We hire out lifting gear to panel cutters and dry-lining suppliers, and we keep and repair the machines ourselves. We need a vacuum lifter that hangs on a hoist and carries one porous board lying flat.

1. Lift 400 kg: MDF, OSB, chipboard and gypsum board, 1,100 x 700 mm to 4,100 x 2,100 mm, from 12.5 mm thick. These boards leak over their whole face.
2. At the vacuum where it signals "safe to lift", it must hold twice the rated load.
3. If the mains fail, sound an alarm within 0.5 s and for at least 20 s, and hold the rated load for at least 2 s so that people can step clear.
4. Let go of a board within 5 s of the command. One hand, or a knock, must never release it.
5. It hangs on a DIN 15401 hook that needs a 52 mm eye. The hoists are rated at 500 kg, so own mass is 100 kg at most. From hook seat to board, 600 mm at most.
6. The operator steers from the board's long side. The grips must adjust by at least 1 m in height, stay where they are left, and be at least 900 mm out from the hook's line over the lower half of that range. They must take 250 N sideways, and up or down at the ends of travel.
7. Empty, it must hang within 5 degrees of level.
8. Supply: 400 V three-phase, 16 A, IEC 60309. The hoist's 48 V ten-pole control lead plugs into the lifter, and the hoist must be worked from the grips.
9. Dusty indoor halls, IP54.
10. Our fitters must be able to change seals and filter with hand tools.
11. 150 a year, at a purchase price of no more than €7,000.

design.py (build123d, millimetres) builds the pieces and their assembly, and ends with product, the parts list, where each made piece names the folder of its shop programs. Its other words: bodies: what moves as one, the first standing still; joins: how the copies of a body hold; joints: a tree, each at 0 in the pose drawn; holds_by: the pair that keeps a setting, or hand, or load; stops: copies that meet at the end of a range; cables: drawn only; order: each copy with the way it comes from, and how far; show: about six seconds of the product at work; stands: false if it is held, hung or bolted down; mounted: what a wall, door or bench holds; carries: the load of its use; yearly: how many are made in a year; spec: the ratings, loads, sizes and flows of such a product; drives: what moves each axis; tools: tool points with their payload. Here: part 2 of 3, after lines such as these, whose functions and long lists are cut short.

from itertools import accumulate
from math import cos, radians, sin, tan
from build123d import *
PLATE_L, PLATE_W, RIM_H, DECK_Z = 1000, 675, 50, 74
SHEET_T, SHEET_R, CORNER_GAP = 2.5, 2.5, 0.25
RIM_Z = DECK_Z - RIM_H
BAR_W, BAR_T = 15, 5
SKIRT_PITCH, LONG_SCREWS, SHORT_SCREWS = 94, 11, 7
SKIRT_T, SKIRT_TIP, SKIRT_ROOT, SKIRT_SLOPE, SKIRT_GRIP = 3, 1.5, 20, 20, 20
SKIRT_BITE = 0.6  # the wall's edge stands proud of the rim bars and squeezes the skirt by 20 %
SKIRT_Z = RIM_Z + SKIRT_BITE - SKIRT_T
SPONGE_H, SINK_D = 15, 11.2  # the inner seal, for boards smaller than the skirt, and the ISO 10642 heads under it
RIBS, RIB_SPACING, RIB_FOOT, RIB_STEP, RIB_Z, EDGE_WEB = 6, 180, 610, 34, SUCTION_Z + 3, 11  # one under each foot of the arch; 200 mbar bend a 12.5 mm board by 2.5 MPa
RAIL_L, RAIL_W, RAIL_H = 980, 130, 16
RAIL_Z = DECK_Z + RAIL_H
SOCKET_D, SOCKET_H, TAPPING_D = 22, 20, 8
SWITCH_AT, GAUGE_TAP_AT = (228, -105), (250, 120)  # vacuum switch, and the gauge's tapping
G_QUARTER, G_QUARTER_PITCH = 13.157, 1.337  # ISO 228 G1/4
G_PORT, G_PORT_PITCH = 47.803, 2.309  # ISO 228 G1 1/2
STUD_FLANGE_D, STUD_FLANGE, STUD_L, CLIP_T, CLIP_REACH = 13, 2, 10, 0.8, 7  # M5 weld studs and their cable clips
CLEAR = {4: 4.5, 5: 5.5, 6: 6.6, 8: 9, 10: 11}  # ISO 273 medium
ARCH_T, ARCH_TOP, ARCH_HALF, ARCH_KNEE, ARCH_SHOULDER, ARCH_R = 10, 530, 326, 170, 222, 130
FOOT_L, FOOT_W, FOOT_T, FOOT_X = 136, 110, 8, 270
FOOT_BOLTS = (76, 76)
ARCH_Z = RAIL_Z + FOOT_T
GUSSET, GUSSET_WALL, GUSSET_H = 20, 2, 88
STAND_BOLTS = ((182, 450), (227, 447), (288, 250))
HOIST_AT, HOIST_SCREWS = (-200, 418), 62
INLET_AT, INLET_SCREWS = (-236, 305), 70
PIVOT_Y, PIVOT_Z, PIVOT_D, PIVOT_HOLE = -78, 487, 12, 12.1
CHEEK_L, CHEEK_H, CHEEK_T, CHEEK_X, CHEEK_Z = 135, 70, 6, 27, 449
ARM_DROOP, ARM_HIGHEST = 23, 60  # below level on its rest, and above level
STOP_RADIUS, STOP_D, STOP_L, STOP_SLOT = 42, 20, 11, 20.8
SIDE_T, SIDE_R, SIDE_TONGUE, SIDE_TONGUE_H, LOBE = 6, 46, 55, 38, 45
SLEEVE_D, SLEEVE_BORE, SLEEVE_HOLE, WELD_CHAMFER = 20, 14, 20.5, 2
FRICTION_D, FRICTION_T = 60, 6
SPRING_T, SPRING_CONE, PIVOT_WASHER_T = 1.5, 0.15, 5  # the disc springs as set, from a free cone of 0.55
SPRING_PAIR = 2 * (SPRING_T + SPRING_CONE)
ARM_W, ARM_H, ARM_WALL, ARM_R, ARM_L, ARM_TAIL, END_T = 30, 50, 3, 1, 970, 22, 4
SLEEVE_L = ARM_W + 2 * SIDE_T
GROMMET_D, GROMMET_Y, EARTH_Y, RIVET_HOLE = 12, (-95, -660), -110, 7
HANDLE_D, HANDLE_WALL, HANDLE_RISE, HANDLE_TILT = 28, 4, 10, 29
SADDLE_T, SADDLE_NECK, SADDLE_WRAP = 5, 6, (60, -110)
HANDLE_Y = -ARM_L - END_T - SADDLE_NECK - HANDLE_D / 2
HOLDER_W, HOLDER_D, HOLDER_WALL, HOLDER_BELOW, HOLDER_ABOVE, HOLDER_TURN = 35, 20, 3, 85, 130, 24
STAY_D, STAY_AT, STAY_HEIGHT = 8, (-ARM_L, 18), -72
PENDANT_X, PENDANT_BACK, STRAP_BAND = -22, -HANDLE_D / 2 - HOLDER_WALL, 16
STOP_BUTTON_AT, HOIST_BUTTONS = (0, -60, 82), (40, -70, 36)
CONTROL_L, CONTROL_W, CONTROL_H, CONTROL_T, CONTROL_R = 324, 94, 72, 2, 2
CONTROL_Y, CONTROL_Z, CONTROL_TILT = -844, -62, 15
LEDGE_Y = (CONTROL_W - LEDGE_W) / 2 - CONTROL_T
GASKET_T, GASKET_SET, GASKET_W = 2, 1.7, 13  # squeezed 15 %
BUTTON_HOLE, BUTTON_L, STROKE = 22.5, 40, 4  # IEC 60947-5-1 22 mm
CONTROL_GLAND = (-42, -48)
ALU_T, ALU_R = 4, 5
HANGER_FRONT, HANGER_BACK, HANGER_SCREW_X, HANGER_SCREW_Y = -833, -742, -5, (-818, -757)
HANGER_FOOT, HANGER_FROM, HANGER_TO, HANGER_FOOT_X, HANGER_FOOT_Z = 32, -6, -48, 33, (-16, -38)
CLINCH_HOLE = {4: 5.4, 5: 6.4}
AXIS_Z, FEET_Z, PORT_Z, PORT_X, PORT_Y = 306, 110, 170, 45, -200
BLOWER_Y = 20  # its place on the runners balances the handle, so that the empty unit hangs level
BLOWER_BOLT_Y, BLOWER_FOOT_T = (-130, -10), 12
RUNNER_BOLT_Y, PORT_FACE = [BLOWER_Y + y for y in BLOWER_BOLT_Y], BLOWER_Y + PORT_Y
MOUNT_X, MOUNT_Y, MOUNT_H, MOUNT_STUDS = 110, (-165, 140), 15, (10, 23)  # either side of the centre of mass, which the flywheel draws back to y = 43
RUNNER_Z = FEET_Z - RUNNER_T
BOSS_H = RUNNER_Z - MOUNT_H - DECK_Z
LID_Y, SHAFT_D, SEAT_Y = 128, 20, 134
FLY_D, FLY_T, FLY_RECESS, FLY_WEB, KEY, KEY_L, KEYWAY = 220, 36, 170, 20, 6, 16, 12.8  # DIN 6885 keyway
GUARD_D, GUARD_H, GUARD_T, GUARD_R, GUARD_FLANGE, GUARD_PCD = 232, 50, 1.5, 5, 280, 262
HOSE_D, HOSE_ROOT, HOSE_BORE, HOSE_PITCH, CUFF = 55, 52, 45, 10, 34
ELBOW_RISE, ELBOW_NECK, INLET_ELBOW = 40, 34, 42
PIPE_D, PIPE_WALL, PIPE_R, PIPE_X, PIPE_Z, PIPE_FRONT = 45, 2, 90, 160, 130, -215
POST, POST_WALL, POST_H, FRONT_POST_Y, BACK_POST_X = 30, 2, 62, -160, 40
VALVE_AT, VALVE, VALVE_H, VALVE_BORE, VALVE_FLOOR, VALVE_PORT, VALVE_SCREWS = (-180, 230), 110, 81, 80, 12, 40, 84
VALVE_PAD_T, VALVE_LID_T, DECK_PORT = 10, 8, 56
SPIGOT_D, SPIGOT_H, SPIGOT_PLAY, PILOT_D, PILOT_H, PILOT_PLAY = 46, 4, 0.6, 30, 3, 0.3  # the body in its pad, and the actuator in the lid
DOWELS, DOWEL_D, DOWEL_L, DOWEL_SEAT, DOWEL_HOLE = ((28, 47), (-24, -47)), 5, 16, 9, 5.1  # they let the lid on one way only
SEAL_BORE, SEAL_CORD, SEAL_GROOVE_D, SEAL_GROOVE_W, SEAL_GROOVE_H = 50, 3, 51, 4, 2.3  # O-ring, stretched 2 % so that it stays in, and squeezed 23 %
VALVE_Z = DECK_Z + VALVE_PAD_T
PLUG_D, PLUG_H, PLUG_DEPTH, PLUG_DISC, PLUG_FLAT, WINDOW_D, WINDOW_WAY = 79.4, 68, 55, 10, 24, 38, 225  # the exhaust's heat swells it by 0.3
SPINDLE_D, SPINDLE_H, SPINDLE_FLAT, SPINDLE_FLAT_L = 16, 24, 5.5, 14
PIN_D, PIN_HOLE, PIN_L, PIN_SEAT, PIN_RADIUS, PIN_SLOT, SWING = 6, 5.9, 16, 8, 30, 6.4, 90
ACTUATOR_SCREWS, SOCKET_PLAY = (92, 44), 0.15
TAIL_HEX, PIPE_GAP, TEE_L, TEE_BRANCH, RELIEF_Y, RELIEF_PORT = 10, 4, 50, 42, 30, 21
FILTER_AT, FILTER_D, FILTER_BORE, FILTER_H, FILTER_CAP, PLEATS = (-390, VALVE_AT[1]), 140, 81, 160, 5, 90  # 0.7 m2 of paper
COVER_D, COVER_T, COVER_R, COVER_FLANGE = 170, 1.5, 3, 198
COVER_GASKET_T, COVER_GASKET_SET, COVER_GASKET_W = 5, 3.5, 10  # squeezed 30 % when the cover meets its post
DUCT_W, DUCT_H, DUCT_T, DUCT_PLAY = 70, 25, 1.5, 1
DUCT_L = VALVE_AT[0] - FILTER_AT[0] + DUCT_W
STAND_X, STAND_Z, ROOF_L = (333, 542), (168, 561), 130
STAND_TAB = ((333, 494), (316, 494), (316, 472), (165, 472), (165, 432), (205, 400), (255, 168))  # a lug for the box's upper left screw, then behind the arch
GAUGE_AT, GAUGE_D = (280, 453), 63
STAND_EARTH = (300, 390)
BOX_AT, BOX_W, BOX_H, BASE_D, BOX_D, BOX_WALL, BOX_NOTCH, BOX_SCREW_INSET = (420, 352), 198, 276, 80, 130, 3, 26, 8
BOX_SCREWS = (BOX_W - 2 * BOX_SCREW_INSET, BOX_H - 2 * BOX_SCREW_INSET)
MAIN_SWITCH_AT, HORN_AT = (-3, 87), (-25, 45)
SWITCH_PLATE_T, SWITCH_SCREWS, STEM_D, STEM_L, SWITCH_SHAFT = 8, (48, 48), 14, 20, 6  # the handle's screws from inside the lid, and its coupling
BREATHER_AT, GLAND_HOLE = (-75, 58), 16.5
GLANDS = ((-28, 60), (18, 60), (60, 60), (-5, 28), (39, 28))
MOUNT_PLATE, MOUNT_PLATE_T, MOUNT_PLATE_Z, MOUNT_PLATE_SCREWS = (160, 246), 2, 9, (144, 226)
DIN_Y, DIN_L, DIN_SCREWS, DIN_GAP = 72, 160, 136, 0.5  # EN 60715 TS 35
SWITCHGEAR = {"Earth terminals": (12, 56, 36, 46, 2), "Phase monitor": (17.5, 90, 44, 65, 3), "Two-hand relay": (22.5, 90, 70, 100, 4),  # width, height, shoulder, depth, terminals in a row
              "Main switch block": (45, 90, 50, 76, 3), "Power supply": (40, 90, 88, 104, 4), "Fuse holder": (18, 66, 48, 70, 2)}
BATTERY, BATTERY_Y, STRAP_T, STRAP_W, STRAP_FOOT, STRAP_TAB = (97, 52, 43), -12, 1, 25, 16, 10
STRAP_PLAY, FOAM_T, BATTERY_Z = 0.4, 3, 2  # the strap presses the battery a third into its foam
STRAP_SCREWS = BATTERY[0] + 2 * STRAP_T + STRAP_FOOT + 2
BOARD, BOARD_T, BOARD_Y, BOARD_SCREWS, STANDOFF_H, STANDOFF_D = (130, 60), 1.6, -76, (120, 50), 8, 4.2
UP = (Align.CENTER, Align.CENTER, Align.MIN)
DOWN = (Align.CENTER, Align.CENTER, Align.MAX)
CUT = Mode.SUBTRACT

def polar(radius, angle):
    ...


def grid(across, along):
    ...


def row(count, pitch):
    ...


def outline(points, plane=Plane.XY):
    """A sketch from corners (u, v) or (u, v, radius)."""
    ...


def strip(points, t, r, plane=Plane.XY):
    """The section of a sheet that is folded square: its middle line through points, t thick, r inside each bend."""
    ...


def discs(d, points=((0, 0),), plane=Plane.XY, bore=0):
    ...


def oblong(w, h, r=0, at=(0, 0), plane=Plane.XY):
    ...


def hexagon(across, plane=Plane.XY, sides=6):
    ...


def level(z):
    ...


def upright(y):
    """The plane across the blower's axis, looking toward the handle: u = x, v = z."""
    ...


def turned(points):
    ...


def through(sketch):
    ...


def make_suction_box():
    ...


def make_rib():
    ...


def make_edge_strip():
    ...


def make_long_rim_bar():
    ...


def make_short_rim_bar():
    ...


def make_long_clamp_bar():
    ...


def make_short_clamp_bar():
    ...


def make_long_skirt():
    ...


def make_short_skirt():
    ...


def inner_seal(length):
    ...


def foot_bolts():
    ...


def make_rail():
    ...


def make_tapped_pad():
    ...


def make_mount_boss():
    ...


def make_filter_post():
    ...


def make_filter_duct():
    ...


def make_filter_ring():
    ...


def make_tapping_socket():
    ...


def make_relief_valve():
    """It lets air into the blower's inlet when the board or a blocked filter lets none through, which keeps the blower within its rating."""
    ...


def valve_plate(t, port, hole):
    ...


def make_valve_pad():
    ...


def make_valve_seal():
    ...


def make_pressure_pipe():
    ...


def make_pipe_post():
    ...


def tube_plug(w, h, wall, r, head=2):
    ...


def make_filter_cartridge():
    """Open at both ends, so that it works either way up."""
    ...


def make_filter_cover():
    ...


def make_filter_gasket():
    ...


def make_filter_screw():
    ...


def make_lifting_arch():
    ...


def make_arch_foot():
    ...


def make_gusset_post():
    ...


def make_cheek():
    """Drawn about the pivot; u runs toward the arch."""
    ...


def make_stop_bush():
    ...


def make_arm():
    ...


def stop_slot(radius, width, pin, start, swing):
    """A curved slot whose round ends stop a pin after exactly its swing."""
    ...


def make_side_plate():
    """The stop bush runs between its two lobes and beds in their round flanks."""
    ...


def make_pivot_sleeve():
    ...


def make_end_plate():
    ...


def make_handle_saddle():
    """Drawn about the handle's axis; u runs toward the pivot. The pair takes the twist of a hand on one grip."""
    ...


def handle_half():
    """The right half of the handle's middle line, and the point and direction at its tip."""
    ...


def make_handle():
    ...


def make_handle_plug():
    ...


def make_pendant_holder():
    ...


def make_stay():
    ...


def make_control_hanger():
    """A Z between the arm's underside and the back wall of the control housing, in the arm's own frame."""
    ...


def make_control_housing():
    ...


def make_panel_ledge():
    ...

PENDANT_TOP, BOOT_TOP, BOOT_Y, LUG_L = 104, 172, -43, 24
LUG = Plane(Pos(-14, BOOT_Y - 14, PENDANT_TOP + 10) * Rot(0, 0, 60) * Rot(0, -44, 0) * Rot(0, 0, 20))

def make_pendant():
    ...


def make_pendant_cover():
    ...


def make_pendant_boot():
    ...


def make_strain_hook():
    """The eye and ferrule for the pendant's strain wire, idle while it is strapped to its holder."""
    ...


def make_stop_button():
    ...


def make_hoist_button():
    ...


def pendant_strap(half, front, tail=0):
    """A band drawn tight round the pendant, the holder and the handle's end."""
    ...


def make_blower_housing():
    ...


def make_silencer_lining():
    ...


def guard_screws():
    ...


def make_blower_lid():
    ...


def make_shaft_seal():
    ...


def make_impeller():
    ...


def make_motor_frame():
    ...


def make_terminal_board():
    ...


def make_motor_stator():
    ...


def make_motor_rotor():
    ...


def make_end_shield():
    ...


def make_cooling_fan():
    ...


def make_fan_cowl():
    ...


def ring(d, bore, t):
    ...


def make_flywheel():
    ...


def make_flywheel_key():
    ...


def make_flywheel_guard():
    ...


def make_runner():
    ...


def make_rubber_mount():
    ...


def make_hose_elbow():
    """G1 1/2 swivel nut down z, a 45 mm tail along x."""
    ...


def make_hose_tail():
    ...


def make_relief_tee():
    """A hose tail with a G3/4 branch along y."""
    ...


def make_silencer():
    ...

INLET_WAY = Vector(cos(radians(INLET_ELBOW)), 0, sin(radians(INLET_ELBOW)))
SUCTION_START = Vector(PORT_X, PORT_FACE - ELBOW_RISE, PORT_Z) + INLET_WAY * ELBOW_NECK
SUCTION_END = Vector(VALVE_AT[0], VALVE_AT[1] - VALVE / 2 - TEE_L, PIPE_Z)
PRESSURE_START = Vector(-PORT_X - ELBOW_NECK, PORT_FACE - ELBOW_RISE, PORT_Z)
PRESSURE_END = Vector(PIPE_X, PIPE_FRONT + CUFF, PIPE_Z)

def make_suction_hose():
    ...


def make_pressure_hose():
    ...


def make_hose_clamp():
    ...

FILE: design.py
def make_valve_body():
    port, spigot = PIPE_Z - VALVE_Z, SPIGOT_D / 2
    with BuildPart() as part:
        Box(VALVE, VALVE, VALVE_H, align=UP)
        revolve(turned([(0, 1), (spigot + 1, 1), (spigot + 1, 0), (spigot, 0, 0.4), (spigot, 1 - SPIGOT_H), (spigot - 1, -SPIGOT_H), (0, -SPIGOT_H)]), Axis.Z)
        revolve(turned([(0, -SPIGOT_H), (VALVE_PORT / 2, -SPIGOT_H), (VALVE_PORT / 2, VALVE_FLOOR), (VALVE_BORE / 2, VALVE_FLOOR, 0.4), (VALVE_BORE / 2, VALVE_H - 1), (VALVE_BORE / 2 + 1, VALVE_H), (0, VALVE_H)]), Axis.Z, mode=CUT)
        for plane in (Plane.XZ, Plane.YZ):
            through(discs(G_PORT, [(0, port)], plane))  # G1 1/2
        through(discs(CLEAR[8], grid(VALVE_SCREWS, VALVE_SCREWS)))
        extrude(discs(SEAL_GROOVE_D + 2 * SEAL_GROOVE_W, bore=SEAL_GROOVE_D), amount=SEAL_GROOVE_H, mode=CUT)
        extrude(discs(DOWEL_D, DOWELS, level(VALVE_H)), amount=-DOWEL_SEAT - 1, mode=CUT)
        with Locations(*[(*at, VALVE_H - DOWEL_SEAT - 1) for at in DOWELS]):
            Cone(0, DOWEL_D / 2, 0.3 * DOWEL_D, align=DOWN, mode=CUT)  # the drill's point
    return part.part


def make_valve_plug():
    """Its window looks toward -x -y; the two flats behind it let the other blower port breathe."""
    r, s, top = PLUG_D / 2, SPINDLE_D / 2, PLUG_H + SPINDLE_H
    window = Plane((0, 0, PLUG_H / 2), z_dir=polar(1, WINDOW_WAY))
    with BuildPart() as part:
        revolve(turned([(VALVE_PORT / 2, 0), (r - 1, 0), (r, 1), (r, PLUG_H - 1), (r - 1, PLUG_H), (s, PLUG_H, 0.4), (s, top - 1), (s - 1, top), (0, top), (0, PLUG_DEPTH), (VALVE_PORT / 2, PLUG_DEPTH)]), Axis.Z)
        extrude(discs(WINDOW_D, plane=window), amount=PLUG_D, mode=CUT)
        extrude(outline([(PLUG_FLAT, PLUG_FLAT), (PLUG_FLAT, -r), (r + 1, -r), (r + 1, r + 1), (-r, r + 1), (-r, PLUG_FLAT)], level(PLUG_DISC)), amount=PLUG_H - 2 * PLUG_DISC, mode=CUT)
        extrude(oblong(SPINDLE_D, SPINDLE_D, at=(SPINDLE_FLAT + s, 0), plane=level(top)), amount=-SPINDLE_FLAT_L, mode=CUT)
        extrude(discs(PIN_HOLE, [polar(PIN_RADIUS, WINDOW_WAY)], level(PLUG_H)), amount=-PIN_SEAT, mode=CUT)
        with Locations(Pos(polar(PIN_RADIUS, WINDOW_WAY)) * Pos(0, 0, PLUG_H - PIN_SEAT)):
            Cone(0, PIN_HOLE / 2, 0.3 * PIN_HOLE, align=DOWN, mode=CUT)  # the drill's point
    return part.part


def make_valve_lid():
    with BuildPart() as part:
        add(valve_plate(VALVE_LID_T, PILOT_D + PILOT_PLAY, CLEAR[8]))
        through(discs(DOWEL_HOLE, DOWELS))
        through(stop_slot(PIN_RADIUS, PIN_SLOT, PIN_D, 270, SWING))
        through(discs(5, grid(*ACTUATOR_SCREWS)))
    return part.part


def make_actuator():
    with BuildPart() as part:
        extrude(oblong(104, 58, 6), amount=5)
        extrude(oblong(76, 72, 10), amount=48)
        extrude(discs(38, [(-14, 66)], upright(46)), amount=82)  # its motor
        extrude(oblong(30, 60, at=(-14, 0)), amount=60)
        extrude(discs(16, [(0, 28)], Plane.YZ.offset(38)), amount=14)  # its plug
        revolve(turned([(0, 0), (PILOT_D / 2, 0), (PILOT_D / 2, 0.5 - PILOT_H), (PILOT_D / 2 - 0.5, -PILOT_H), (0, -PILOT_H)]), Axis.Z)
        extrude(discs(26.2, plane=level(-PILOT_H)), amount=30 + PILOT_H, mode=CUT)
        extrude(discs(54, plane=level(20)), amount=10, mode=CUT)
        through(discs(CLEAR[5], grid(*ACTUATOR_SCREWS)))
    return part.part


def make_actuator_output():
    with BuildPart() as part:
        extrude(discs(26, plane=level(2)), amount=28)
        extrude(discs(52, plane=level(20)), amount=10)  # its worm wheel
        with BuildSketch():
            Circle(SPINDLE_D / 2 + SOCKET_PLAY)
            with Locations((SPINDLE_FLAT + SOCKET_PLAY + SPINDLE_D / 2, 0)):
                Rectangle(SPINDLE_D, SPINDLE_D, mode=CUT)
        extrude(amount=18, mode=CUT)
    return part.part


def make_vacuum_switch():
    with BuildPart() as part:
        revolve(turned([(0, -11), (G_QUARTER / 2, -11), (G_QUARTER / 2, 0), (17, 0), (17, 20, 2), (0, 20)]), Axis.Z)
        extrude(oblong(27, 27, 3, plane=level(20)), amount=24)
        extrude(discs(15, [(0, 32)], Plane.XZ), amount=-28)
    return part.part


def make_tube_fitting():
    with BuildPart() as part:
        extrude(discs(G_QUARTER), amount=-8)
        extrude(hexagon(17), amount=6)
        extrude(discs(12), amount=20)
        through(discs(6))
    return part.part


def make_gauge():
    with BuildPart() as part:
        r = GAUGE_D / 2
        revolve(turned([(0, -17), (G_QUARTER / 2, -17), (G_QUARTER / 2, 0), (r - 1, 0, 3), (r - 1, 20), (r, 20), (r, 30, 2), (r - 6, 30), (r - 6, 24), (0, 24)]), Axis.Z)
    return part.part


def make_gauge_dial():
    r = GAUGE_D / 2 - 6
    with BuildPart() as part:
        extrude(discs(2 * r, plane=level(24)), amount=2)
        with BuildSketch(level(26)):
            with PolarLocations(r - 5, 11, -45, 297):
                Rectangle(6, 1)
        extrude(amount=-0.5, mode=CUT)
        extrude(outline([(-15, -13), (4, 1), (1, 4)], level(26)), amount=1.5)
    return part.part


def make_gauge_union():
    with BuildPart() as part:
        extrude(hexagon(19), amount=16)
        extrude(discs(12), amount=28)
        extrude(discs(G_QUARTER), amount=15, mode=CUT)
        through(discs(6))
    return part.part


# ---------------------------------------------------------------- stand and switch box

def make_stand():
    """Drawn as seen from the front; z = 0 is the face that lies on the arch."""
    (left, right), (low, high), bend = STAND_X, STAND_Z, ALU_R + ALU_T
    with BuildPart() as part:
        extrude(outline([(right, low, 8), (right, high - bend), (left, high - bend), (*STAND_TAB[0], 6), *[(*p, 6) for p in STAND_TAB[1:]]]), amount=-ALU_T)
        extrude(strip([(high - bend - 1, -ALU_T / 2), (high - ALU_T / 2, -ALU_T / 2), (high - ALU_T / 2, ROOF_L)], ALU_T, ALU_R, Plane.YZ.offset(left)), amount=right - left)
        fillet(part.edges().filter_by(Axis.Y).group_by(Axis.Z)[-1], 5)
        through(discs(CLEAR[8], STAND_BOLTS))
        through(discs(CLEAR[5], [(BOX_AT[0] + x, BOX_AT[1] + y) for x, y in grid(*BOX_SCREWS)]))
        through(discs(G_QUARTER + 0.5, [GAUGE_AT]))
        through(discs(RIVET_HOLE, [STAND_EARTH]))
    return part.part


def notched(inset, z):
    w, h, n = BOX_W / 2 - inset, BOX_H / 2 - inset, BOX_NOTCH - inset * 0.6
    return outline([(sx * u, sy * v, 3) for sx, sy, way in ((1, -1, 1), (1, 1, -1), (-1, 1, 1), (-1, -1, -1)) for u, v in ((w - n, h), (w, h - n))[::way]], level(z))


def make_enclosure():
    with BuildPart() as part:
        extrude(oblong(BOX_W, BOX_H, 6), amount=BASE_D)
        extrude(notched(BOX_WALL, BOX_WALL), amount=BASE_D, mode=CUT)
        extrude(discs(10, grid(*MOUNT_PLATE_SCREWS)), amount=MOUNT_PLATE_Z)
        extrude(discs(4, grid(*MOUNT_PLATE_SCREWS), level(MOUNT_PLATE_Z)), amount=-7.5, mode=CUT)
        extrude(discs(5, grid(*BOX_SCREWS)), amount=14, mode=CUT)
        extrude(discs(4, grid(*BOX_SCREWS), level(BASE_D)), amount=-14, mode=CUT)
        extrude(discs(GLAND_HOLE, GLANDS, upright(-BOX_H / 2)), amount=-BOX_WALL, mode=CUT)
        extrude(discs(GLAND_HOLE, [BREATHER_AT], Plane.YZ.offset(-BOX_W / 2)), amount=BOX_WALL, mode=CUT)
        extrude(discs(BUTTON_HOLE, [HORN_AT], upright(BOX_H / 2)), amount=BOX_WALL, mode=CUT)
    return part.part


def make_enclosure_lid():
    with BuildPart() as part:
        extrude(notched(0, BASE_D), amount=BOX_D - BASE_D)
        fillet(part.edges().group_by(Axis.Z)[-1], 2.5)
        extrude(oblong(BOX_W, BOX_H, 6, plane=level(BASE_D)), amount=6)
        extrude(notched(BOX_WALL, BASE_D), amount=BOX_D - BASE_D - BOX_WALL, mode=CUT)
        through(discs(CLEAR[4], grid(*BOX_SCREWS)))
        through(discs(BUTTON_HOLE, [MAIN_SWITCH_AT]))
        through(Pos(*MAIN_SWITCH_AT) * discs(CLEAR[4], grid(*SWITCH_SCREWS)))
    return part.part


def make_switch_plate():
    with BuildPart() as part:
        extrude(oblong(78, 78, 6), amount=SWITCH_PLATE_T)
        extrude(discs(22), amount=-10)
        through(discs(STEM_D + 0.1))
        extrude(discs(4, grid(*SWITCH_SCREWS)), amount=SWITCH_PLATE_T - 1.5, mode=CUT)
    return part.part


def make_switch_knob():
    with BuildPart() as part:
        revolve(turned([(0, -STEM_L), (STEM_D / 2, -STEM_L), (STEM_D / 2, SWITCH_PLATE_T), (35, SWITCH_PLATE_T), (34, 22, 4), (0, 22)]), Axis.Z)
        loft([oblong(66, 22, 9, plane=level(22)), oblong(58, 15, 6.5, plane=level(38))], ruled=True)
        extrude(oblong(SWITCH_SHAFT + 0.2, SWITCH_SHAFT + 0.2), amount=-STEM_L, mode=CUT)  # it slides off the breaker's shaft with the lid
        loft([oblong(w, w, plane=level(z)) for w, z in ((SWITCH_SHAFT + 3, -STEM_L), (SWITCH_SHAFT + 0.2, 3 - STEM_L))], mode=CUT)
    return part.part


def make_horn():
    with BuildPart() as part:
        revolve(turned([(0, -14), (11, -14), (11, 0), (30, 0), (30, 27, 3), (24, 27), (24, 24), (0, 24)]), Axis.Z)
    return part.part


def make_breather():
    with BuildPart() as part:
        extrude(discs(16), amount=-9)
        extrude(hexagon(19), amount=3)
        revolve(turned([(0, 3), (9, 3), (9, 8, 2), (0, 8)]), Axis.Z)
        extrude(discs(10), amount=-9, mode=CUT)
    return part.part


def chassis_screws():
    return [(x, DIN_Y) for x in row(2, DIN_SCREWS)] + [(x, BATTERY_Y) for x in row(2, STRAP_SCREWS)]


def board_holes():
    return [(x, y) for x in row(3, BOARD_SCREWS[0] / 2) for y in row(2, BOARD_SCREWS[1])]


def board_screws():
    return [(x, BOARD_Y + y) for x, y in board_holes()]


def make_mounting_plate():
    with BuildPart() as part:
        extrude(oblong(*MOUNT_PLATE, 5), amount=MOUNT_PLATE_T)
        through(discs(CLEAR[4], grid(*MOUNT_PLATE_SCREWS)))
        through(discs(CLINCH_HOLE[4], chassis_screws()))
        through(discs(STANDOFF_D, board_screws()))
    return part.part


def make_din_rail():
    with BuildPart() as part:
        extrude(strip([(-17.5, 7), (-13, 7), (-13, 0.5), (13, 0.5), (13, 7), (17.5, 7)], 1, 0.8, Plane.YZ), amount=DIN_L / 2, both=True)
        through(discs(CLEAR[4], [(x, 0) for x in row(2, DIN_SCREWS)]))
    return part.part


def din_device(w, h, shoulder, depth, poles, nose=22.5):
    """Switchgear that clips over the rail's lips, with a row of screw terminals on each shoulder."""
    half = [(17.5, 7.5), (17.5, 6.5), (15.5, 6.5), (15.5, 4), (h / 2, 4), (h / 2, shoulder), (min(nose, h / 2 - 12), shoulder), (min(nose, h / 2 - 12), depth)]
    with BuildPart() as part:
        extrude(outline(half + [(-u, v) for u, v in half[::-1]], Plane.YZ), amount=w / 2, both=True)
        extrude(discs(4.5, [(x, y) for x in row(poles, w / poles) for y in row(2, h - 12)], level(shoulder)), amount=-6, mode=CUT)
    return part.part


def rail_x(name):
    """The devices stand in a row, with the breaker behind the main switch's handle."""
    ends = dict(zip(SWITCHGEAR, accumulate(sizes[0] + DIN_GAP for sizes in SWITCHGEAR.values())))
    middle, breaker = (ends[n] - SWITCHGEAR[n][0] / 2 for n in (name, "Main switch block"))
    return MAIN_SWITCH_AT[0] + middle - breaker


def make_switch_block():
    sizes = SWITCHGEAR["Main switch block"]
    with BuildPart() as part:
        add(din_device(*sizes, nose=29))
        for d, depth, length in ((20.2, 10, 10), (24.2, 10, 3)):  # the seat of its shaft and collar
            extrude(discs(d, [(0, MAIN_SWITCH_AT[1] - DIN_Y)], level(sizes[3] - depth)), amount=length, mode=CUT)
    return part.part


def make_switch_shaft():
    """z = 0 is the face of the lid."""
    breaker = MOUNT_PLATE_Z + MOUNT_PLATE_T + SWITCHGEAR["Main switch block"][3] - BOX_D
    with BuildPart() as part:
        extrude(discs(20, plane=level(breaker - 10)), amount=16)
        extrude(discs(24, plane=level(breaker - 10)), amount=3)
        extrude(oblong(SWITCH_SHAFT, SWITCH_SHAFT, plane=level(breaker)), amount=-breaker - 4)
        chamfer(part.edges().group_by(Axis.Z)[-1], 1)
    return part.part


def make_battery():
    with BuildPart() as part:
        Box(*BATTERY, align=UP)
        fillet(part.edges().group_by(Axis.Z)[-1], 1.5)
        for x in (-38, 38):
            extrude(oblong(4.8, 6, at=(x, BATTERY[1] / 2 + 3), plane=level(BATTERY[2] - 10)), amount=0.8)
    return part.part


def make_battery_pad():
    with BuildPart() as part:
        Box(BATTERY[0] - 7, STRAP_W, FOAM_T, align=UP)
    return part.part


def make_battery_strap():
    t = STRAP_T
    x, y, top = (BATTERY[0] + t) / 2 + STRAP_PLAY, (BATTERY[1] + t) / 2 + STRAP_PLAY, BATTERY_Z + BATTERY[2] + t / 2
    half = [(x + STRAP_FOOT, t / 2), (x, t / 2), (x, top)]
    with BuildPart() as part:
        extrude(strip(half + [(-u, v) for u, v in half[::-1]], t, t, Plane.XZ), amount=STRAP_W / 2, both=True)
        extrude(strip([(-y, top - STRAP_TAB), (-y, top), (y, top), (y, top - STRAP_TAB)], t, t, Plane.YZ), amount=STRAP_W / 2, both=True)
        through(discs(CLEAR[4], [(u, 0) for u in row(2, STRAP_SCREWS)]))
    return part.part


def make_alarm_board():
    with BuildPart() as part:
        extrude(oblong(*BOARD), amount=BOARD_T)
        through(discs(3.2, board_holes()))
    return part.part


def make_mains_inlet():
    with BuildPart() as part:
        extrude(oblong(60, 84, 8), amount=5)
        extrude(oblong(60, 48, 8), amount=36)
        extrude(discs(56), amount=84)
        extrude(discs(50, plane=level(46)), amount=40, mode=CUT)
        extrude(discs(5, [polar(13, 18 + 72 * k) for k in range(5)], level(46)), amount=30)
        extrude(discs(22, [(0, 20)], Plane.YZ.offset(30)), amount=14)  # its gland
        extrude(discs(10, [(0, 20)], Plane.YZ.offset(10)), amount=34, mode=CUT)
        extrude(discs(11, [(16, 20)], upright(-24)), amount=10)  # and the earth wire's
        extrude(discs(4, [(16, 20)], upright(-10)), amount=24, mode=CUT)
        through(discs(CLEAR[5], [(0, y) for y in row(2, INLET_SCREWS)]))
    return part.part


def make_hoist_socket():
    """The pendant's cable enters by the gland in front; the hoist's control lead plugs into the keyed face on top."""
    top, face, middle = 33, 23, 26
    with BuildPart() as part:
        extrude(oblong(76, 30, 4), amount=5)
        extrude(oblong(48, 30, 4), amount=44)
        extrude(discs(24, plane=level(44)), amount=16)
        extrude(oblong(40, 26, 4, (0, middle), upright(top)), amount=top)
        extrude(discs(5, [(face + 3, middle)], Plane.YZ), amount=24, both=True)  # pegs for the plug's latch
        extrude(oblong(35, 21, 2, (0, middle), upright(top)), amount=top - face, mode=CUT)
        extrude(oblong(3, 2, at=(-10, middle + 9.5), plane=upright(top)), amount=top - face)  # its key
        extrude(discs(2.5, [(x, middle + z) for x in row(5, 6) for z in row(2, 8)], upright(face)), amount=face, mode=CUT)
        extrude(oblong(40, 22, 2, plane=level(8)), amount=31, mode=CUT)  # the room for its terminals
        extrude(discs(14, plane=level(30)), amount=30, mode=CUT)
        through(discs(CLEAR[5], [(x, 0) for x in row(2, HOIST_SCREWS)]))
    return part.part


def make_gland():
    with BuildPart() as part:
        extrude(discs(16), amount=-8)
        extrude(hexagon(19), amount=3.5)
        revolve(turned([(0, 3.5), (7.6, 3.5), (7.6, 5.5), (10.6, 5.5), (10.6, 19), (7.6, 25), (0, 25)]), Axis.Z)
        through(discs(10))
    return part.part


def make_earth_lug():
    with BuildPart() as part:
        extrude(discs(10) + oblong(8, 4, at=(-7, 0)), amount=0.8)
        extrude(discs(4.4, [(0, 2.2)], Plane.YZ.offset(-9)), amount=-7)
        through(discs(5.3))
    return part.part


def make_weld_stud():
    with BuildPart() as part:
        extrude(discs(STUD_FLANGE_D), amount=-STUD_FLANGE)
        extrude(discs(5), amount=STUD_L)
    return part.part


def clip_eye(d):
    return d / 2 + CLIP_REACH, d / 2 + CLIP_T


def make_cable_clip(d):
    reach = clip_eye(d)[0]
    with BuildPart() as part:
        extrude(oblong(12, reach + 6, at=(0, (reach - 6) / 2)), amount=2 * CLIP_T)
        extrude(discs(d + 2 * CLIP_T, [clip_eye(d)], Plane.YZ), amount=6, both=True)
        through(discs(d, [clip_eye(d)], Plane.YZ))
        through(discs(5.3))
    return part.part


def make_grommet():
    r, w = GROMMET_D / 2, ARM_WALL
    with BuildPart() as part:
        revolve(turned([(4, -2), (r + 2.5, -2), (r + 2.5, 0), (r, 0), (r, w), (r + 1.5, w), (r, w + 2), (4, w + 2)]), Axis.Z)
    return part.part


# ---------------------------------------------------------------- standard fasteners

HEXAGON = {5: (8, 3.5, 4.7, 6.2), 8: (13, 5.3, 6.8, 9.2), 10: (16, 6.4, 8.4, 11.4), 12: (18, 7.5, 10.8, 14.4)}  # flats, head, nut, locknut
WASHER = {8: (16, 8.4, 1.6), 10: (20, 10.5, 2)}
WEDGE_WASHER = {8: (16.6, 8.7, 2.5), 10: (21, 10.7, 2.5)}
BUTTON_HEAD = {4: (7.6, 2.2, 2.5), 5: (9.5, 2.75, 3), 6: (10.5, 3.3, 4)}
PAN_HEAD = {3: (5.6, 2.4), 4: (8, 3.1)}


def shank(d, length):
    return turned([(0, -length), (d / 2 - 0.5, -length), (d / 2, 0.5 - length), (d / 2, 0), (0, 0)])


def hex_body(across, height):
    with BuildPart() as part:
        extrude(hexagon(across), amount=height)
        revolve(turned([(0, 0), (across, 0), (across, height - 0.3 * across), (across * 0.48, height), (0, height)]), Axis.Z, mode=Mode.INTERSECT)
    return part.part


def make_bolt(d, length):
    with BuildPart() as part:
        add(hex_body(*HEXAGON[d][:2]))
        revolve(shank(d, length), Axis.Z)
    return part.part


def make_button_screw(d, length):
    head, height, key = BUTTON_HEAD[d]
    with BuildPart() as part:
        revolve(turned([(0, 0), (head / 2, 0), (head / 2, 0.15 * height), (0.4 * head, 0.62 * height), (0.65 * key, height), (0, height)]), Axis.Z)
        revolve(shank(d, length), Axis.Z)
        extrude(hexagon(key, level(height)), amount=-0.7 * height, mode=CUT)
    return part.part


def make_sunk_screw(d, length):
    with BuildPart() as part:
        revolve(turned([(0, 0), (SINK_D / 2, 0), (0, -SINK_D / 2)]), Axis.Z)
        revolve(shank(d, length), Axis.Z)
        extrude(hexagon(3), amount=-1.9, mode=CUT)
    return part.part


def make_cap_screw(d, length):
    with BuildPart() as part:
        Cylinder({5: 4.25, 6: 5, 8: 6.5}[d], d, align=UP)
        revolve(shank(d, length), Axis.Z)
        extrude(hexagon({5: 4, 6: 5, 8: 6}[d], level(d)), amount=-0.55 * d, mode=CUT)
    return part.part


def make_pan_screw(d, length):
    head, height = PAN_HEAD[d]
    with BuildPart() as part:
        revolve(turned([(0, 0), (head / 2, 0), (head / 2, 0.45 * height), (0.3 * head, height), (0, height)]), Axis.Z)
        revolve(shank(d, length), Axis.Z)
        for w, h in ((0.5 * head, 0.8), (0.8, 0.5 * head)):
            extrude(oblong(w, h, plane=level(height)), amount=-0.6 * height, mode=CUT)
    return part.part


def make_locknut(d):
    across, _, nut, height = HEXAGON[d]
    with BuildPart() as part:
        add(hex_body(across, nut))
        with Locations((0, 0, nut)):
            Cone(0.47 * across, 0.4 * across, height - nut, align=UP)
        through(discs(d))
    return part.part


def make_thin_nut(d, across, height):
    with BuildPart() as part:
        extrude(hexagon(across), amount=height)
        through(discs(d))
    return part.part


def make_clinch_nut(d):
    with BuildPart() as part:
        extrude(discs({4: 7.9, 5: 8.7}[d]), amount=2)
        extrude(discs(CLINCH_HOLE[d]), amount=-0.9)
        through(discs(d))
    return part.part


def make_pivot_bush():
    return ring(SLEEVE_BORE + 0.06, PIVOT_D + 0.06, 15)


def make_disc_spring():
    with BuildPart() as part:
        revolve(turned([(6.1, SPRING_CONE), (12.5, 0), (12.5, SPRING_T), (6.1, SPRING_T + SPRING_CONE)]), Axis.Z)
    return part.part


def make_pin(d, length):  # a grooved pin's three raised ridges are not drawn
    with BuildPart() as part:
        Cylinder(d / 2, length, align=UP)
        chamfer(part.edges().filter_by(GeomType.CIRCLE), 0.5)
    return part.part


# ---------------------------------------------------------------- where the groups stand

FACING = Rot(90, 0, 0)  # a piece's z looks toward the operator
BACKING = Rot(-90, 0, 0)
RIGHT, LEFT, UNDER = Rot(0, 90, 0), Rot(0, -90, 0), Rot(180, 0, 0)
SIDEWAYS = Plane.YZ.location  # a flat piece's x and y lie along y and z

DECK = Pos(0, 0, DECK_Z)
BLOWER = Pos(0, BLOWER_Y, AXIS_Z)
FLYWHEEL = BLOWER * Plane((0, SEAT_Y, 0), (0, 0, 1), (0, 1, 0)).location
GUARD = BLOWER * Pos(0, LID_Y + GUARD_H, 0) * FACING
VALVE_SEAT = Pos(*VALVE_AT, VALVE_Z)
VALVE_PORTS = Pos(*VALVE_AT, PIPE_Z)
PLUG = VALVE_SEAT * Pos(0, 0, VALVE_FLOOR) * Rot(0, 0, 45)
VALVE_TOP = VALVE_SEAT * Pos(0, 0, VALVE_H + VALVE_LID_T)
TEE = VALVE_PORTS * FACING * Pos(0, 0, VALVE / 2)
FILTER = DECK * Pos(*FILTER_AT)
FILTER_TOP = FILTER * Pos(0, 0, FILTER_H)
STAND = Pos(0, ARCH_T / 2, 0) * FACING
BOX = STAND * Pos(*BOX_AT, 0)
CHASSIS = BOX * Pos(0, 0, MOUNT_PLATE_Z + MOUNT_PLATE_T)
PCB = CHASSIS * Pos(0, BOARD_Y, STANDOFF_H - MOUNT_PLATE_T)
MAIN_SWITCH = BOX * Pos(*MAIN_SWITCH_AT, BOX_D)
INLET = Pos(INLET_AT[0], ARCH_T / 2, INLET_AT[1]) * BACKING * Rot(0, 0, 180)
HOIST = Pos(HOIST_AT[0], -ARCH_T / 2, HOIST_AT[1]) * FACING
PIVOT = Pos(0, PIVOT_Y, PIVOT_Z)
ARM = PIVOT * Rot(ARM_DROOP, 0, 0)
CONTROL_ON_ARM = Pos(0, CONTROL_Y, CONTROL_Z) * Rot(CONTROL_TILT, 0, 0)
CONTROL = ARM * CONTROL_ON_ARM
PANEL = CONTROL * Pos(0, 0, GASKET_SET + CONTROL_T)
HANDLE = ARM * Pos(0, HANDLE_Y, HANDLE_RISE) * Rot(HANDLE_TILT, 0, 0)


def spot(frame, x=0, y=0, z=0):
    return (frame * Pos(x, y, z)).position


def way(frame, x, y, z):
    return spot(frame, x, y, z) - spot(frame)


def handle_tip(side):
    _, at, ahead = handle_half()
    ahead = way(HANDLE, side * ahead.X, ahead.Y, ahead.Z)
    return Plane(spot(HANDLE, side * at.X, at.Y, at.Z), Vector(0, 1, 0).cross(ahead), ahead).location


HOLDER = handle_tip(-1) * Rot(0, 0, HOLDER_TURN)
PENDANT = HOLDER * Pos(PENDANT_X, 0, 0)
STAY_TOP, STAY_FOOT = spot(HOLDER, HOLDER_W / 2, PENDANT_BACK + HOLDER_D / 2, STAY_HEIGHT), spot(ARM, -ARM_W / 2, *STAY_AT)
STAY = Plane(STAY_TOP, z_dir=STAY_FOOT - STAY_TOP).location

LONG_SIDES = [Rot(0, 0, a) * Pos(0, PLATE_W / 2, 0) for a in (0, 180)]
SHORT_SIDES = [Rot(0, 0, a) * Pos(0, PLATE_L / 2, 0) for a in (90, 270)]
BAR = Pos(0, -SHEET_T - BAR_W / 2, RIM_Z + SKIRT_BITE)
CLAMP_FACE = BAR * Pos(0, 0, -SKIRT_T - BAR_T)
RIB_X = row(RIBS, RIB_SPACING)
MOUNTS, BLOWER_BOLTS = ([(side * MOUNT_X, y) for y in ys for side in (-1, 1)] for ys in (MOUNT_Y, RUNNER_BOLT_Y))
ON_RAIL = {name: CHASSIS * Pos(rail_x(name), DIN_Y, 0) for name in SWITCHGEAR}
POSTS = [(PIPE_X + (PIPE_D + POST) / 2, FRONT_POST_Y), (BACK_POST_X, VALVE_AT[1] + (PIPE_D + POST) / 2)]
STOP = polar(STOP_RADIUS, ARM_DROOP)
SLEEVE_X = VALVE_AT[0] + VALVE / 2 + TAIL_HEX
SLEEVE_JOINT = 2 * CUFF + PIPE_GAP
CLAMPS = [(SUCTION_START + INLET_WAY * CUFF / 2, INLET_WAY, (0, -1, 0)), (SUCTION_END - Vector(0, CUFF / 2, 0), (0, 1, 0), (-1, 0, 0)),
          (PRESSURE_START - Vector(CUFF / 2, 0, 0), (1, 0, 0), (0, 0, 1)), (PRESSURE_END - Vector(0, CUFF / 2, 0), (0, 1, 0), (0, 0, 1)),
          *[((SLEEVE_X + x, VALVE_AT[1], PIPE_Z), (1, 0, 0), (0, 0, 1)) for x in (CUFF / 2, SLEEVE_JOINT - CUFF / 2)]]
OUTWARD = {-1: LEFT, 1: RIGHT}
SPRINGS = PIVOT * LEFT * Pos(0, 0, CHEEK_X + CHEEK_T)
ENTRIES = [*[BOX * Pos(x, -BOX_H / 2, z) * FACING for x, z in GLANDS], BOX * Pos(-BOX_W / 2, *BREATHER_AT) * LEFT]
HORN = BOX * Pos(HORN_AT[0], BOX_H / 2, HORN_AT[1]) * BACKING


def on_arch(x, z, turn):
    return STAND * Pos(x, z) * UNDER * Rot(0, 0, turn) * Pos(0, 0, STUD_FLANGE)


def on_deck(x, y, turn):
    return DECK * Pos(x, y, STUD_FLANGE) * Rot(0, 0, turn)


EARTH_SCREWS = [ARM * Pos(-ARM_W / 2, EARTH_Y, 0) * LEFT, STAND * Pos(*STAND_EARTH, -ALU_T) * UNDER]
EARTH_STUDS = [on_arch(-285, 215, 90), on_arch(-70, 460, 270), on_arch(135, 475, 270), on_arch(-250, 185, 270), Pos(0, 0, RAIL_H) * on_deck(-385, 35, 180)]
CLIPS = [on_arch(75, 450, 0), on_arch(200, 290, 270), on_deck(30, 170, 160), on_deck(212, 113, 180)]
MAINS_CLIPS = [on_deck(-235, 78, 0), on_deck(230, 78, 0)]

if __name__ == "__main__":
    rib, edge_strip, tapped_pad, mount_boss, tapping_socket, pipe_post = make_rib(), make_edge_strip(), make_tapped_pad(), make_mount_boss(), make_tapping_socket(), make_pipe_post()
    long_rim_bar, short_rim_bar, long_clamp_bar, short_clamp_bar = make_long_rim_bar(), make_short_rim_bar(), make_long_clamp_bar(), make_short_clamp_bar()
    long_skirt, short_skirt, arch_foot, gusset_post, cheek, side_plate = make_long_skirt(), make_short_skirt(), make_arch_foot(), make_gusset_post(), make_cheek(), make_side_plate()
    stop_bush, rubber_mount, hose_elbow, hose_clamp, silencer, gland = make_stop_bush(), make_rubber_mount(), make_hose_elbow(), make_hose_clamp(), make_silencer(), make_gland()
    washer = {d: ring(*sizes) for d, sizes in WASHER.items()}
    skirt_screw, foot_bolt, locknut_m8, pan_m4x8 = make_sunk_screw(5, 16), make_bolt(10, 25), make_locknut(8), make_pan_screw(4, 8)
    cap_m5x12, button_m5x10, locknut_m5, locknut_m10 = make_cap_screw(5, 12), make_button_screw(5, 10), make_locknut(5), make_locknut(10)
    pivot_washer, disc_spring, weld_stud, earth_lug, gland_nut = ring(35, 13, PIVOT_WASHER_T), make_disc_spring(), make_weld_stud(), make_earth_lug(), make_thin_nut(16, 22, 5)

    assembly = Compound(children=[
        DECK * make_suction_box(),  # Suction box-1
        *[Pos(x - SHEET_T / 2, 0, 0) * SIDEWAYS * rib for x in RIB_X],  # Rib
        *[Pos(x, 0, 0) * edge_strip for x in RIB_X],  # Edge strip
        *[side * BAR * long_rim_bar for side in LONG_SIDES],  # Long rim bar
        *[side * BAR * short_rim_bar for side in SHORT_SIDES],  # Short rim bar
        *[side * Pos(0, 0, SKIRT_Z) * long_skirt for side in LONG_SIDES],  # Long skirt
        *[side * Pos(0, 0, SKIRT_Z) * short_skirt for side in SHORT_SIDES],  # Short skirt
        *[side * CLAMP_FACE * long_clamp_bar for side in LONG_SIDES],  # Long clamp bar
        *[side * CLAMP_FACE * short_clamp_bar for side in SHORT_SIDES],  # Short clamp bar
        *[side * CLAMP_FACE * Pos(x, 0, 0) * UNDER * skirt_screw for sides, n in ((LONG_SIDES, LONG_SCREWS), (SHORT_SIDES, SHORT_SCREWS)) for side in sides for x in row(n, SKIRT_PITCH)],  # Skirt screw
        *[side * CLAMP_FACE * inner_seal(PLATE_L) for side in LONG_SIDES],  # Long seal
        *[side * CLAMP_FACE * inner_seal(PLATE_W - 2 * SKIRT_GRIP) for side in SHORT_SIDES],  # Short seal
        DECK * make_rail(),  # Rail-1
        *[DECK * Pos(side * FOOT_X + x, 0, RAIL_H - SHEET_T) * tapped_pad for side in (-1, 1) for x in row(2, FOOT_BOLTS[0])],  # Tapped pad
        *[DECK * Pos(*at) * mount_boss for at in MOUNTS],  # Mount boss
        *[DECK * Pos(*at) * tapping_socket for at in (SWITCH_AT, GAUGE_TAP_AT)],  # Tapping socket
        DECK * Pos(*VALVE_AT) * make_valve_pad(),  # Valve pad-1
        *[DECK * Pos(*at) * pipe_post for at in POSTS],  # Pipe post
        *[DECK * Pos(*at, POST_H) * tube_plug(POST, POST, POST_WALL, 2 * POST_WALL) for at in POSTS],  # Post plug
        Pos(PIPE_X, PIPE_FRONT, PIPE_Z) * make_pressure_pipe(),  # Pressure pipe-1
        FILTER * Pos((DUCT_L - DUCT_W) / 2, 0, -SHEET_T - DUCT_H) * make_filter_duct(),  # Filter duct-1
        FILTER_TOP * make_filter_post(),  # Filter post-1
        FILTER * make_filter_ring(),  # Filter ring-1
        FILTER * make_filter_cartridge(),  # Filter cartridge-1
        FILTER * Pos(0, 0, COVER_GASKET_SET - COVER_GASKET_T) * make_filter_gasket(),  # Filter gasket-1
        FILTER_TOP * UNDER * make_filter_cover(),  # Filter cover-1
        FILTER_TOP * Pos(0, 0, COVER_T) * make_filter_screw(),  # Filter screw-1

        STAND * make_lifting_arch(),  # Lifting arch-1
        *[Pos(side * FOOT_X, 0, RAIL_Z) * arch_foot for side in (-1, 1)],  # Arch foot
        *[Pos(side * FOOT_X, -(ARCH_T + GUSSET) / 2, ARCH_Z) * gusset_post for side in (-1, 1)],  # Gusset post
        *[Pos(side * FOOT_X, -(ARCH_T + GUSSET) / 2, ARCH_Z + GUSSET_H) * tube_plug(GUSSET, GUSSET, GUSSET_WALL, 2 * GUSSET_WALL, 6) for side in (-1, 1)],  # Gusset plug
        *[PIVOT * Pos(x, 0, 0) * SIDEWAYS * cheek for x in (-CHEEK_X - CHEEK_T, CHEEK_X)],  # Cheek
        *[Pos(*at, ARCH_Z) * ring(*WEDGE_WASHER[10]) for at in foot_bolts()],  # Foot washer
        *[Pos(*at, ARCH_Z + WEDGE_WASHER[10][2]) * foot_bolt for at in foot_bolts()],  # Foot bolt

        *[DECK * Pos(*at, BOSS_H) * rubber_mount for at in MOUNTS],  # Rubber mount
        *[Pos(side * MOUNT_X, 0, RUNNER_Z) * make_runner() for side in (-1, 1)],  # Runner
        BLOWER * make_blower_housing(),  # Blower housing-1
        BLOWER * make_blower_lid(),  # Blower lid-1
        *[Pos(x, BLOWER_Y, PORT_Z) * make_silencer_lining() for x in (-PORT_X, PORT_X)],  # Silencer lining
        BLOWER * make_shaft_seal(),  # Shaft seal-1
        BLOWER * make_impeller(),  # Impeller-1
        BLOWER * make_motor_frame(),  # Motor frame-1
        BLOWER * make_terminal_board(),  # Terminal board-1
        BLOWER * make_motor_stator(),  # Motor stator-1
        BLOWER * make_motor_rotor(),  # Motor rotor-1
        BLOWER * make_end_shield(),  # End shield-1
        BLOWER * make_cooling_fan(),  # Cooling fan-1
        BLOWER * make_fan_cowl(),  # Fan cowl-1
        BLOWER * Pos(0, 27, 0) * BACKING * ring(52, 33.7, 15),  # Front bearing outer ring-1
        BLOWER * Pos(0, 27, 0) * BACKING * ring(33.6, 25, 15),  # Front bearing inner ring-1
        BLOWER * Pos(0, -140, 0) * FACING * ring(47, 28.7, 14),  # Rear bearing outer ring-1
        BLOWER * Pos(0, -140, 0) * FACING * ring(28.6, 20, 14),  # Rear bearing inner ring-1
        *[Pos(*at, RUNNER_Z) * UNDER * make_bolt(10, 40) for at in BLOWER_BOLTS],  # Blower bolt
        *[Pos(*at, FEET_Z + BLOWER_FOOT_T) * washer[10] for at in BLOWER_BOLTS],  # Blower washer
        *[Pos(*at, FEET_Z + BLOWER_FOOT_T + WASHER[10][2]) * locknut_m10 for at in BLOWER_BOLTS],  # Blower nut
        *[Pos(*at, FEET_Z) * washer[8] for at in MOUNTS],  # Mount washer
        *[Pos(*at, FEET_Z + WASHER[8][2]) * locknut_m8 for at in MOUNTS],  # Mount nut
        FLYWHEEL * Pos(SHAFT_D / 2 - 0.5, 0, 1) * make_flywheel_key(),  # Flywheel key-1
        FLYWHEEL * make_flywheel(),  # Flywheel-1
        FLYWHEEL * Pos(0, 0, FLY_WEB) * ring(30, 9, 3),  # Flywheel washer-1
        FLYWHEEL * Pos(0, 0, FLY_WEB + 3) * make_bolt(8, 20),  # Flywheel screw-1
        GUARD * make_flywheel_guard(),  # Flywheel guard-1
        *[GUARD * Pos(*at, GUARD_H - GUARD_T) * UNDER * make_button_screw(6, 12) for at in guard_screws()],  # Guard screw

        VALVE_SEAT * Pos(0, 0, SEAL_GROOVE_H / 2) * make_valve_seal(),  # Valve seal-1
        VALVE_SEAT * make_valve_body(),  # Valve body-1
        PLUG * make_valve_plug(),  # Valve plug-1
        PLUG * Pos(polar(PIN_RADIUS, WINDOW_WAY)) * Pos(0, 0, PLUG_H - PIN_SEAT) * make_pin(PIN_D, PIN_L),  # Stop pin-1
        *[VALVE_SEAT * Pos(*at, VALVE_H - DOWEL_SEAT) * make_pin(DOWEL_D, DOWEL_L) for at in DOWELS],  # Valve dowel
        VALVE_SEAT * Pos(0, 0, VALVE_H) * make_valve_lid(),  # Valve lid-1
        *[VALVE_TOP * Pos(*at) * ring(*WEDGE_WASHER[8]) for at in grid(VALVE_SCREWS, VALVE_SCREWS)],  # Valve washer
        *[VALVE_TOP * Pos(*at, WEDGE_WASHER[8][2]) * make_cap_screw(8, 100) for at in grid(VALVE_SCREWS, VALVE_SCREWS)],  # Valve screw
        VALVE_TOP * make_actuator(),  # Valve actuator-1
        VALVE_TOP * Rot(0, 0, 45) * make_actuator_output(),  # Actuator output-1
        *[VALVE_TOP * Pos(*at, 5) * cap_m5x12 for at in grid(*ACTUATOR_SCREWS)],  # Actuator screw
        *[VALVE_PORTS * turn * Pos(0, 0, VALVE / 2) * silencer for turn in (BACKING, LEFT)],  # Silencer
        VALVE_PORTS * RIGHT * Pos(0, 0, VALVE / 2) * make_hose_tail(),  # Hose tail-1
        TEE * make_relief_tee(),  # Relief tee-1
        TEE * Pos(0, TEE_BRANCH, RELIEF_Y) * BACKING * make_relief_valve(),  # Relief valve-1
        Pos(-PORT_X, PORT_FACE, PORT_Z) * FACING * Rot(0, 0, 180) * hose_elbow,  # Hose elbow-1
        Pos(PORT_X, PORT_FACE, PORT_Z) * FACING * Rot(0, 0, INLET_ELBOW) * hose_elbow,  # Inlet elbow-1
        Pos(SLEEVE_X, VALVE_AT[1], PIPE_Z) * RIGHT * ring(HOSE_ROOT, HOSE_BORE, SLEEVE_JOINT),  # Hose sleeve-1
        Pos() * make_suction_hose(),  # Suction hose-1
        Pos() * make_pressure_hose(),  # Pressure hose-1
        *[Plane(at, screw, along).location * hose_clamp for at, along, screw in CLAMPS],  # Hose clamp
        DECK * Pos(*SWITCH_AT, SOCKET_H) * make_vacuum_switch(),  # Vacuum switch-1
        DECK * Pos(*GAUGE_TAP_AT, SOCKET_H) * make_tube_fitting(),  # Tube fitting-1

        STAND * make_stand(),  # Stand-1
        *[STAND * Pos(*at, ARCH_T + WASHER[8][2]) * make_bolt(8, 30) for at in STAND_BOLTS],  # Stand bolt
        *[STAND * Pos(*at, z) * washer[8] for z in (ARCH_T, -ALU_T - WASHER[8][2]) for at in STAND_BOLTS],  # Stand washer
        *[STAND * Pos(*at, -ALU_T - WASHER[8][2]) * UNDER * locknut_m8 for at in STAND_BOLTS],  # Stand nut
        STAND * Pos(*GAUGE_AT) * make_gauge(),  # Gauge-1
        STAND * Pos(*GAUGE_AT) * make_gauge_dial(),  # Gauge dial-1
        STAND * Pos(*GAUGE_AT, -ALU_T) * UNDER * make_gauge_union(),  # Gauge union-1
        BOX * make_enclosure(),  # Enclosure-1
        BOX * make_enclosure_lid(),  # Enclosure lid-1
        *[BOX * Pos(*at, -ALU_T) * UNDER * make_button_screw(5, 16) for at in grid(*BOX_SCREWS)],  # Enclosure screw
        *[BOX * Pos(*at, BASE_D + 6) * make_pan_screw(4, 16) for at in grid(*BOX_SCREWS)],  # Lid screw
        MAIN_SWITCH * make_switch_plate(),  # Main switch plate-1
        MAIN_SWITCH * make_switch_knob(),  # Main switch knob-1
        *[MAIN_SWITCH * Pos(*at, -BOX_WALL) * UNDER * pan_m4x8 for at in grid(*SWITCH_SCREWS)],  # Main switch screw
        ON_RAIL["Main switch block"] * make_switch_block(),  # Main switch block-1
        MAIN_SWITCH * make_switch_shaft(),  # Main switch shaft-1
        HORN * make_horn(),  # Horn-1
        HORN * Pos(0, 0, -BOX_WALL) * UNDER * make_thin_nut(22, 27, 5),  # Horn nut-1
        *[place * gland for place in ENTRIES[:-1]],  # Gland
        ENTRIES[-1] * make_breather(),  # Breather-1
        *[place * Pos(0, 0, -BOX_WALL) * UNDER * Rot(0, 0, 90) * gland_nut for place in ENTRIES],  # Gland nut
        BOX * Pos(0, 0, MOUNT_PLATE_Z) * make_mounting_plate(),  # Mounting plate-1
        *[CHASSIS * Pos(*at, -MOUNT_PLATE_T) * UNDER * make_clinch_nut(4) for at in chassis_screws()],  # Chassis nut
        *[CHASSIS * Pos(*at) * pan_m4x8 for at in grid(*MOUNT_PLATE_SCREWS)],  # Plate screw
        CHASSIS * Pos(0, DIN_Y, 0) * make_din_rail(),  # DIN rail-1
        *[CHASSIS * Pos(*at, 1) * make_pan_screw(4, 6) for at in chassis_screws()],  # Chassis screw
        ON_RAIL["Earth terminals"] * din_device(*SWITCHGEAR["Earth terminals"]),  # Earth terminals-1
        ON_RAIL["Phase monitor"] * din_device(*SWITCHGEAR["Phase monitor"]),  # Phase monitor-1
        ON_RAIL["Two-hand relay"] * din_device(*SWITCHGEAR["Two-hand relay"]),  # Two-hand relay-1
        ON_RAIL["Power supply"] * din_device(*SWITCHGEAR["Power supply"]),  # Power supply-1
        ON_RAIL["Fuse holder"] * din_device(*SWITCHGEAR["Fuse holder"]),  # Fuse holder-1
        CHASSIS * Pos(0, BATTERY_Y, 0) * make_battery_pad(),  # Battery pad-1
        CHASSIS * Pos(0, BATTERY_Y, BATTERY_Z) * make_battery(),  # Battery-1
        CHASSIS * Pos(0, BATTERY_Y, 0) * make_battery_strap(),  # Battery strap-1
        *[CHASSIS * Pos(*at, -MOUNT_PLATE_T) * ring(STANDOFF_D, 3, STANDOFF_H) for at in board_screws()],  # Standoff
        PCB * make_alarm_board(),  # Alarm board-1
        *[PCB * Pos(*at, BOARD_T) * make_pan_screw(3, 6) for at in board_holes()],  # Board screw
        INLET * make_mains_inlet(),  # Mains inlet-1
        HOIST * make_hoist_socket(),  # Hoist socket-1
        *[place * cap_m5x12 for place in [INLET * Pos(0, y, 5) for y in row(2, INLET_SCREWS)] + [HOIST * Pos(x, 0, 5) for x in row(2, HOIST_SCREWS)]],  # Socket screw

        ARM * make_arm(),  # Arm-1
        *[ARM * Pos(x, 0, 0) * SIDEWAYS * side_plate for x in (-ARM_W / 2 - SIDE_T, ARM_W / 2)],  # Side plate
        ARM * Pos(-SLEEVE_L / 2, 0, 0) * RIGHT * make_pivot_sleeve(),  # Pivot sleeve-1
        ARM * Pos(0, -ARM_L, 0) * FACING * make_end_plate(),  # End plate-1
        *[ARM * Pos(x, HANDLE_Y, HANDLE_RISE) * SIDEWAYS * make_handle_saddle() for x in (-ARM_W / 2, ARM_W / 2 - SADDLE_T)],  # Handle saddle
        ARM * Pos(0, ARM_TAIL, 0) * BACKING * tube_plug(ARM_W, ARM_H, ARM_WALL, ARM_R),  # Arm plug-1
        *[ARM * OUTWARD[side] * Pos(0, 0, SLEEVE_L / 2 - 0.5) * UNDER * make_pivot_bush() for side in (-1, 1)],  # Pivot bush
        *[ARM * OUTWARD[side] * Pos(0, 0, SLEEVE_L / 2) * ring(FRICTION_D, SLEEVE_D, FRICTION_T) for side in (-1, 1)],  # Friction washer
        PIVOT * RIGHT * Pos(0, 0, CHEEK_X + CHEEK_T) * pivot_washer,  # Pivot washer-1
        PIVOT * RIGHT * Pos(0, 0, CHEEK_X + CHEEK_T + PIVOT_WASHER_T) * make_bolt(PIVOT_D, 100),  # Pivot bolt-1
        *[SPRINGS * Pos(0, 0, z) * turn * disc_spring for z in (0, SPRING_PAIR) for turn in (Pos(), Pos(0, 0, SPRING_PAIR) * UNDER)],  # Disc spring
        SPRINGS * Pos(0, 0, 2 * SPRING_PAIR) * pivot_washer,  # Pivot washer-2
        SPRINGS * Pos(0, 0, 2 * SPRING_PAIR + PIVOT_WASHER_T) * make_locknut(PIVOT_D),  # Pivot nut-1
        *[PIVOT * Pos(0, STOP.X, STOP.Y) * OUTWARD[side] * Pos(0, 0, CHEEK_X - STOP_L) * stop_bush for side in (-1, 1)],  # Stop bush
        *[PIVOT * Pos(0, STOP.X, STOP.Y) * OUTWARD[side] * Pos(0, 0, CHEEK_X + CHEEK_T) * make_bolt(10, 16) for side in (-1, 1)],  # Stop screw
        *[ARM * Pos(0, y, -ARM_H / 2) * make_grommet() for y in GROMMET_Y],  # Grommet
        *[place * ring(RIVET_HOLE, 5, 11) for place in [ARM * Pos(HANGER_SCREW_X, y, -ARM_H / 2) for y in HANGER_SCREW_Y] + [at * UNDER for at in EARTH_SCREWS]],  # Rivet nut
        *[place * ring(10, 5.3, 0.6) for place in EARTH_SCREWS + EARTH_STUDS],  # Serrated washer
        *[place * Pos(0, 0, 0.6) * earth_lug for place in EARTH_SCREWS + EARTH_STUDS],  # Earth lug
        *[place * Pos(0, 0, 1.4) * button_m5x10 for place in EARTH_SCREWS],  # Earth screw
        *[place * weld_stud for place in EARTH_STUDS],  # Earth stud
        *[place * Pos(0, 0, 1.4) * locknut_m5 for place in EARTH_STUDS],  # Earth nut
        *[place * weld_stud for place in CLIPS + MAINS_CLIPS],  # Clip stud
        *[place * make_cable_clip(6) for place in CLIPS],  # Cable clip
        *[place * make_cable_clip(9) for place in MAINS_CLIPS],  # Mains clip
        *[place * Pos(0, 0, 2 * CLIP_T) * locknut_m5 for place in CLIPS + MAINS_CLIPS],  # Clip nut
        HANDLE * make_handle(),  # Handle-1
        *[handle_tip(side) * make_handle_plug() for side in (-1, 1)],  # Handle plug
        HOLDER * Pos(0, PENDANT_BACK, 0) * make_pendant_holder(),  # Pendant holder-1
        STAY * make_stay(),  # Stay-1
        PENDANT * make_pendant(),  # Pendant-1
        PENDANT * make_pendant_cover(),  # Pendant cover-1
        PENDANT * make_pendant_boot(),  # Pendant boot-1
        PENDANT * LUG.offset(LUG_L).location * make_strain_hook(),  # Strain hook-1
        PENDANT * Pos(*STOP_BUTTON_AT) * FACING * make_stop_button(),  # Stop button-1
        *[PENDANT * Pos(x, *HOIST_BUTTONS[1:]) * FACING * make_hoist_button() for x in row(2, HOIST_BUTTONS[0])],  # Hoist button
        HOLDER * Pos(0, 0, 54) * pendant_strap(28, -69),  # Upper strap-1
        HOLDER * Pos(0, 0, -48) * pendant_strap(20, -71, 40),  # Lower strap-1
        ARM * make_control_hanger(),  # Control hanger-1
        *[ARM * Pos(HANGER_SCREW_X, y, -ARM_H / 2 - ALU_T) * UNDER * make_button_screw(5, 12) for y in HANGER_SCREW_Y],  # Hanger screw
        CONTROL * make_control_housing(),  # Control housing-1
        *[CONTROL * Pos(HANGER_FOOT_X, CONTROL_W / 2 - CONTROL_T, z) * FACING * make_clinch_nut(5) for z in HANGER_FOOT_Z],  # Housing nut
        *[CONTROL * Pos(HANGER_FOOT_X, CONTROL_W / 2 + ALU_T, z) * BACKING * button_m5x10 for z in HANGER_FOOT_Z],  # Housing screw
        CONTROL * Pos(CONTROL_GLAND[0], CONTROL_W / 2, CONTROL_GLAND[1]) * BACKING * gland,  # Gland-6
        CONTROL * Pos(CONTROL_GLAND[0], CONTROL_W / 2 - CONTROL_T, CONTROL_GLAND[1]) * FACING * gland_nut,  # Gland nut-7
        *[CONTROL * Pos(0, y, 0) * make_panel_ledge() for y in row(2, 2 * LEDGE_Y)],  # Panel ledge
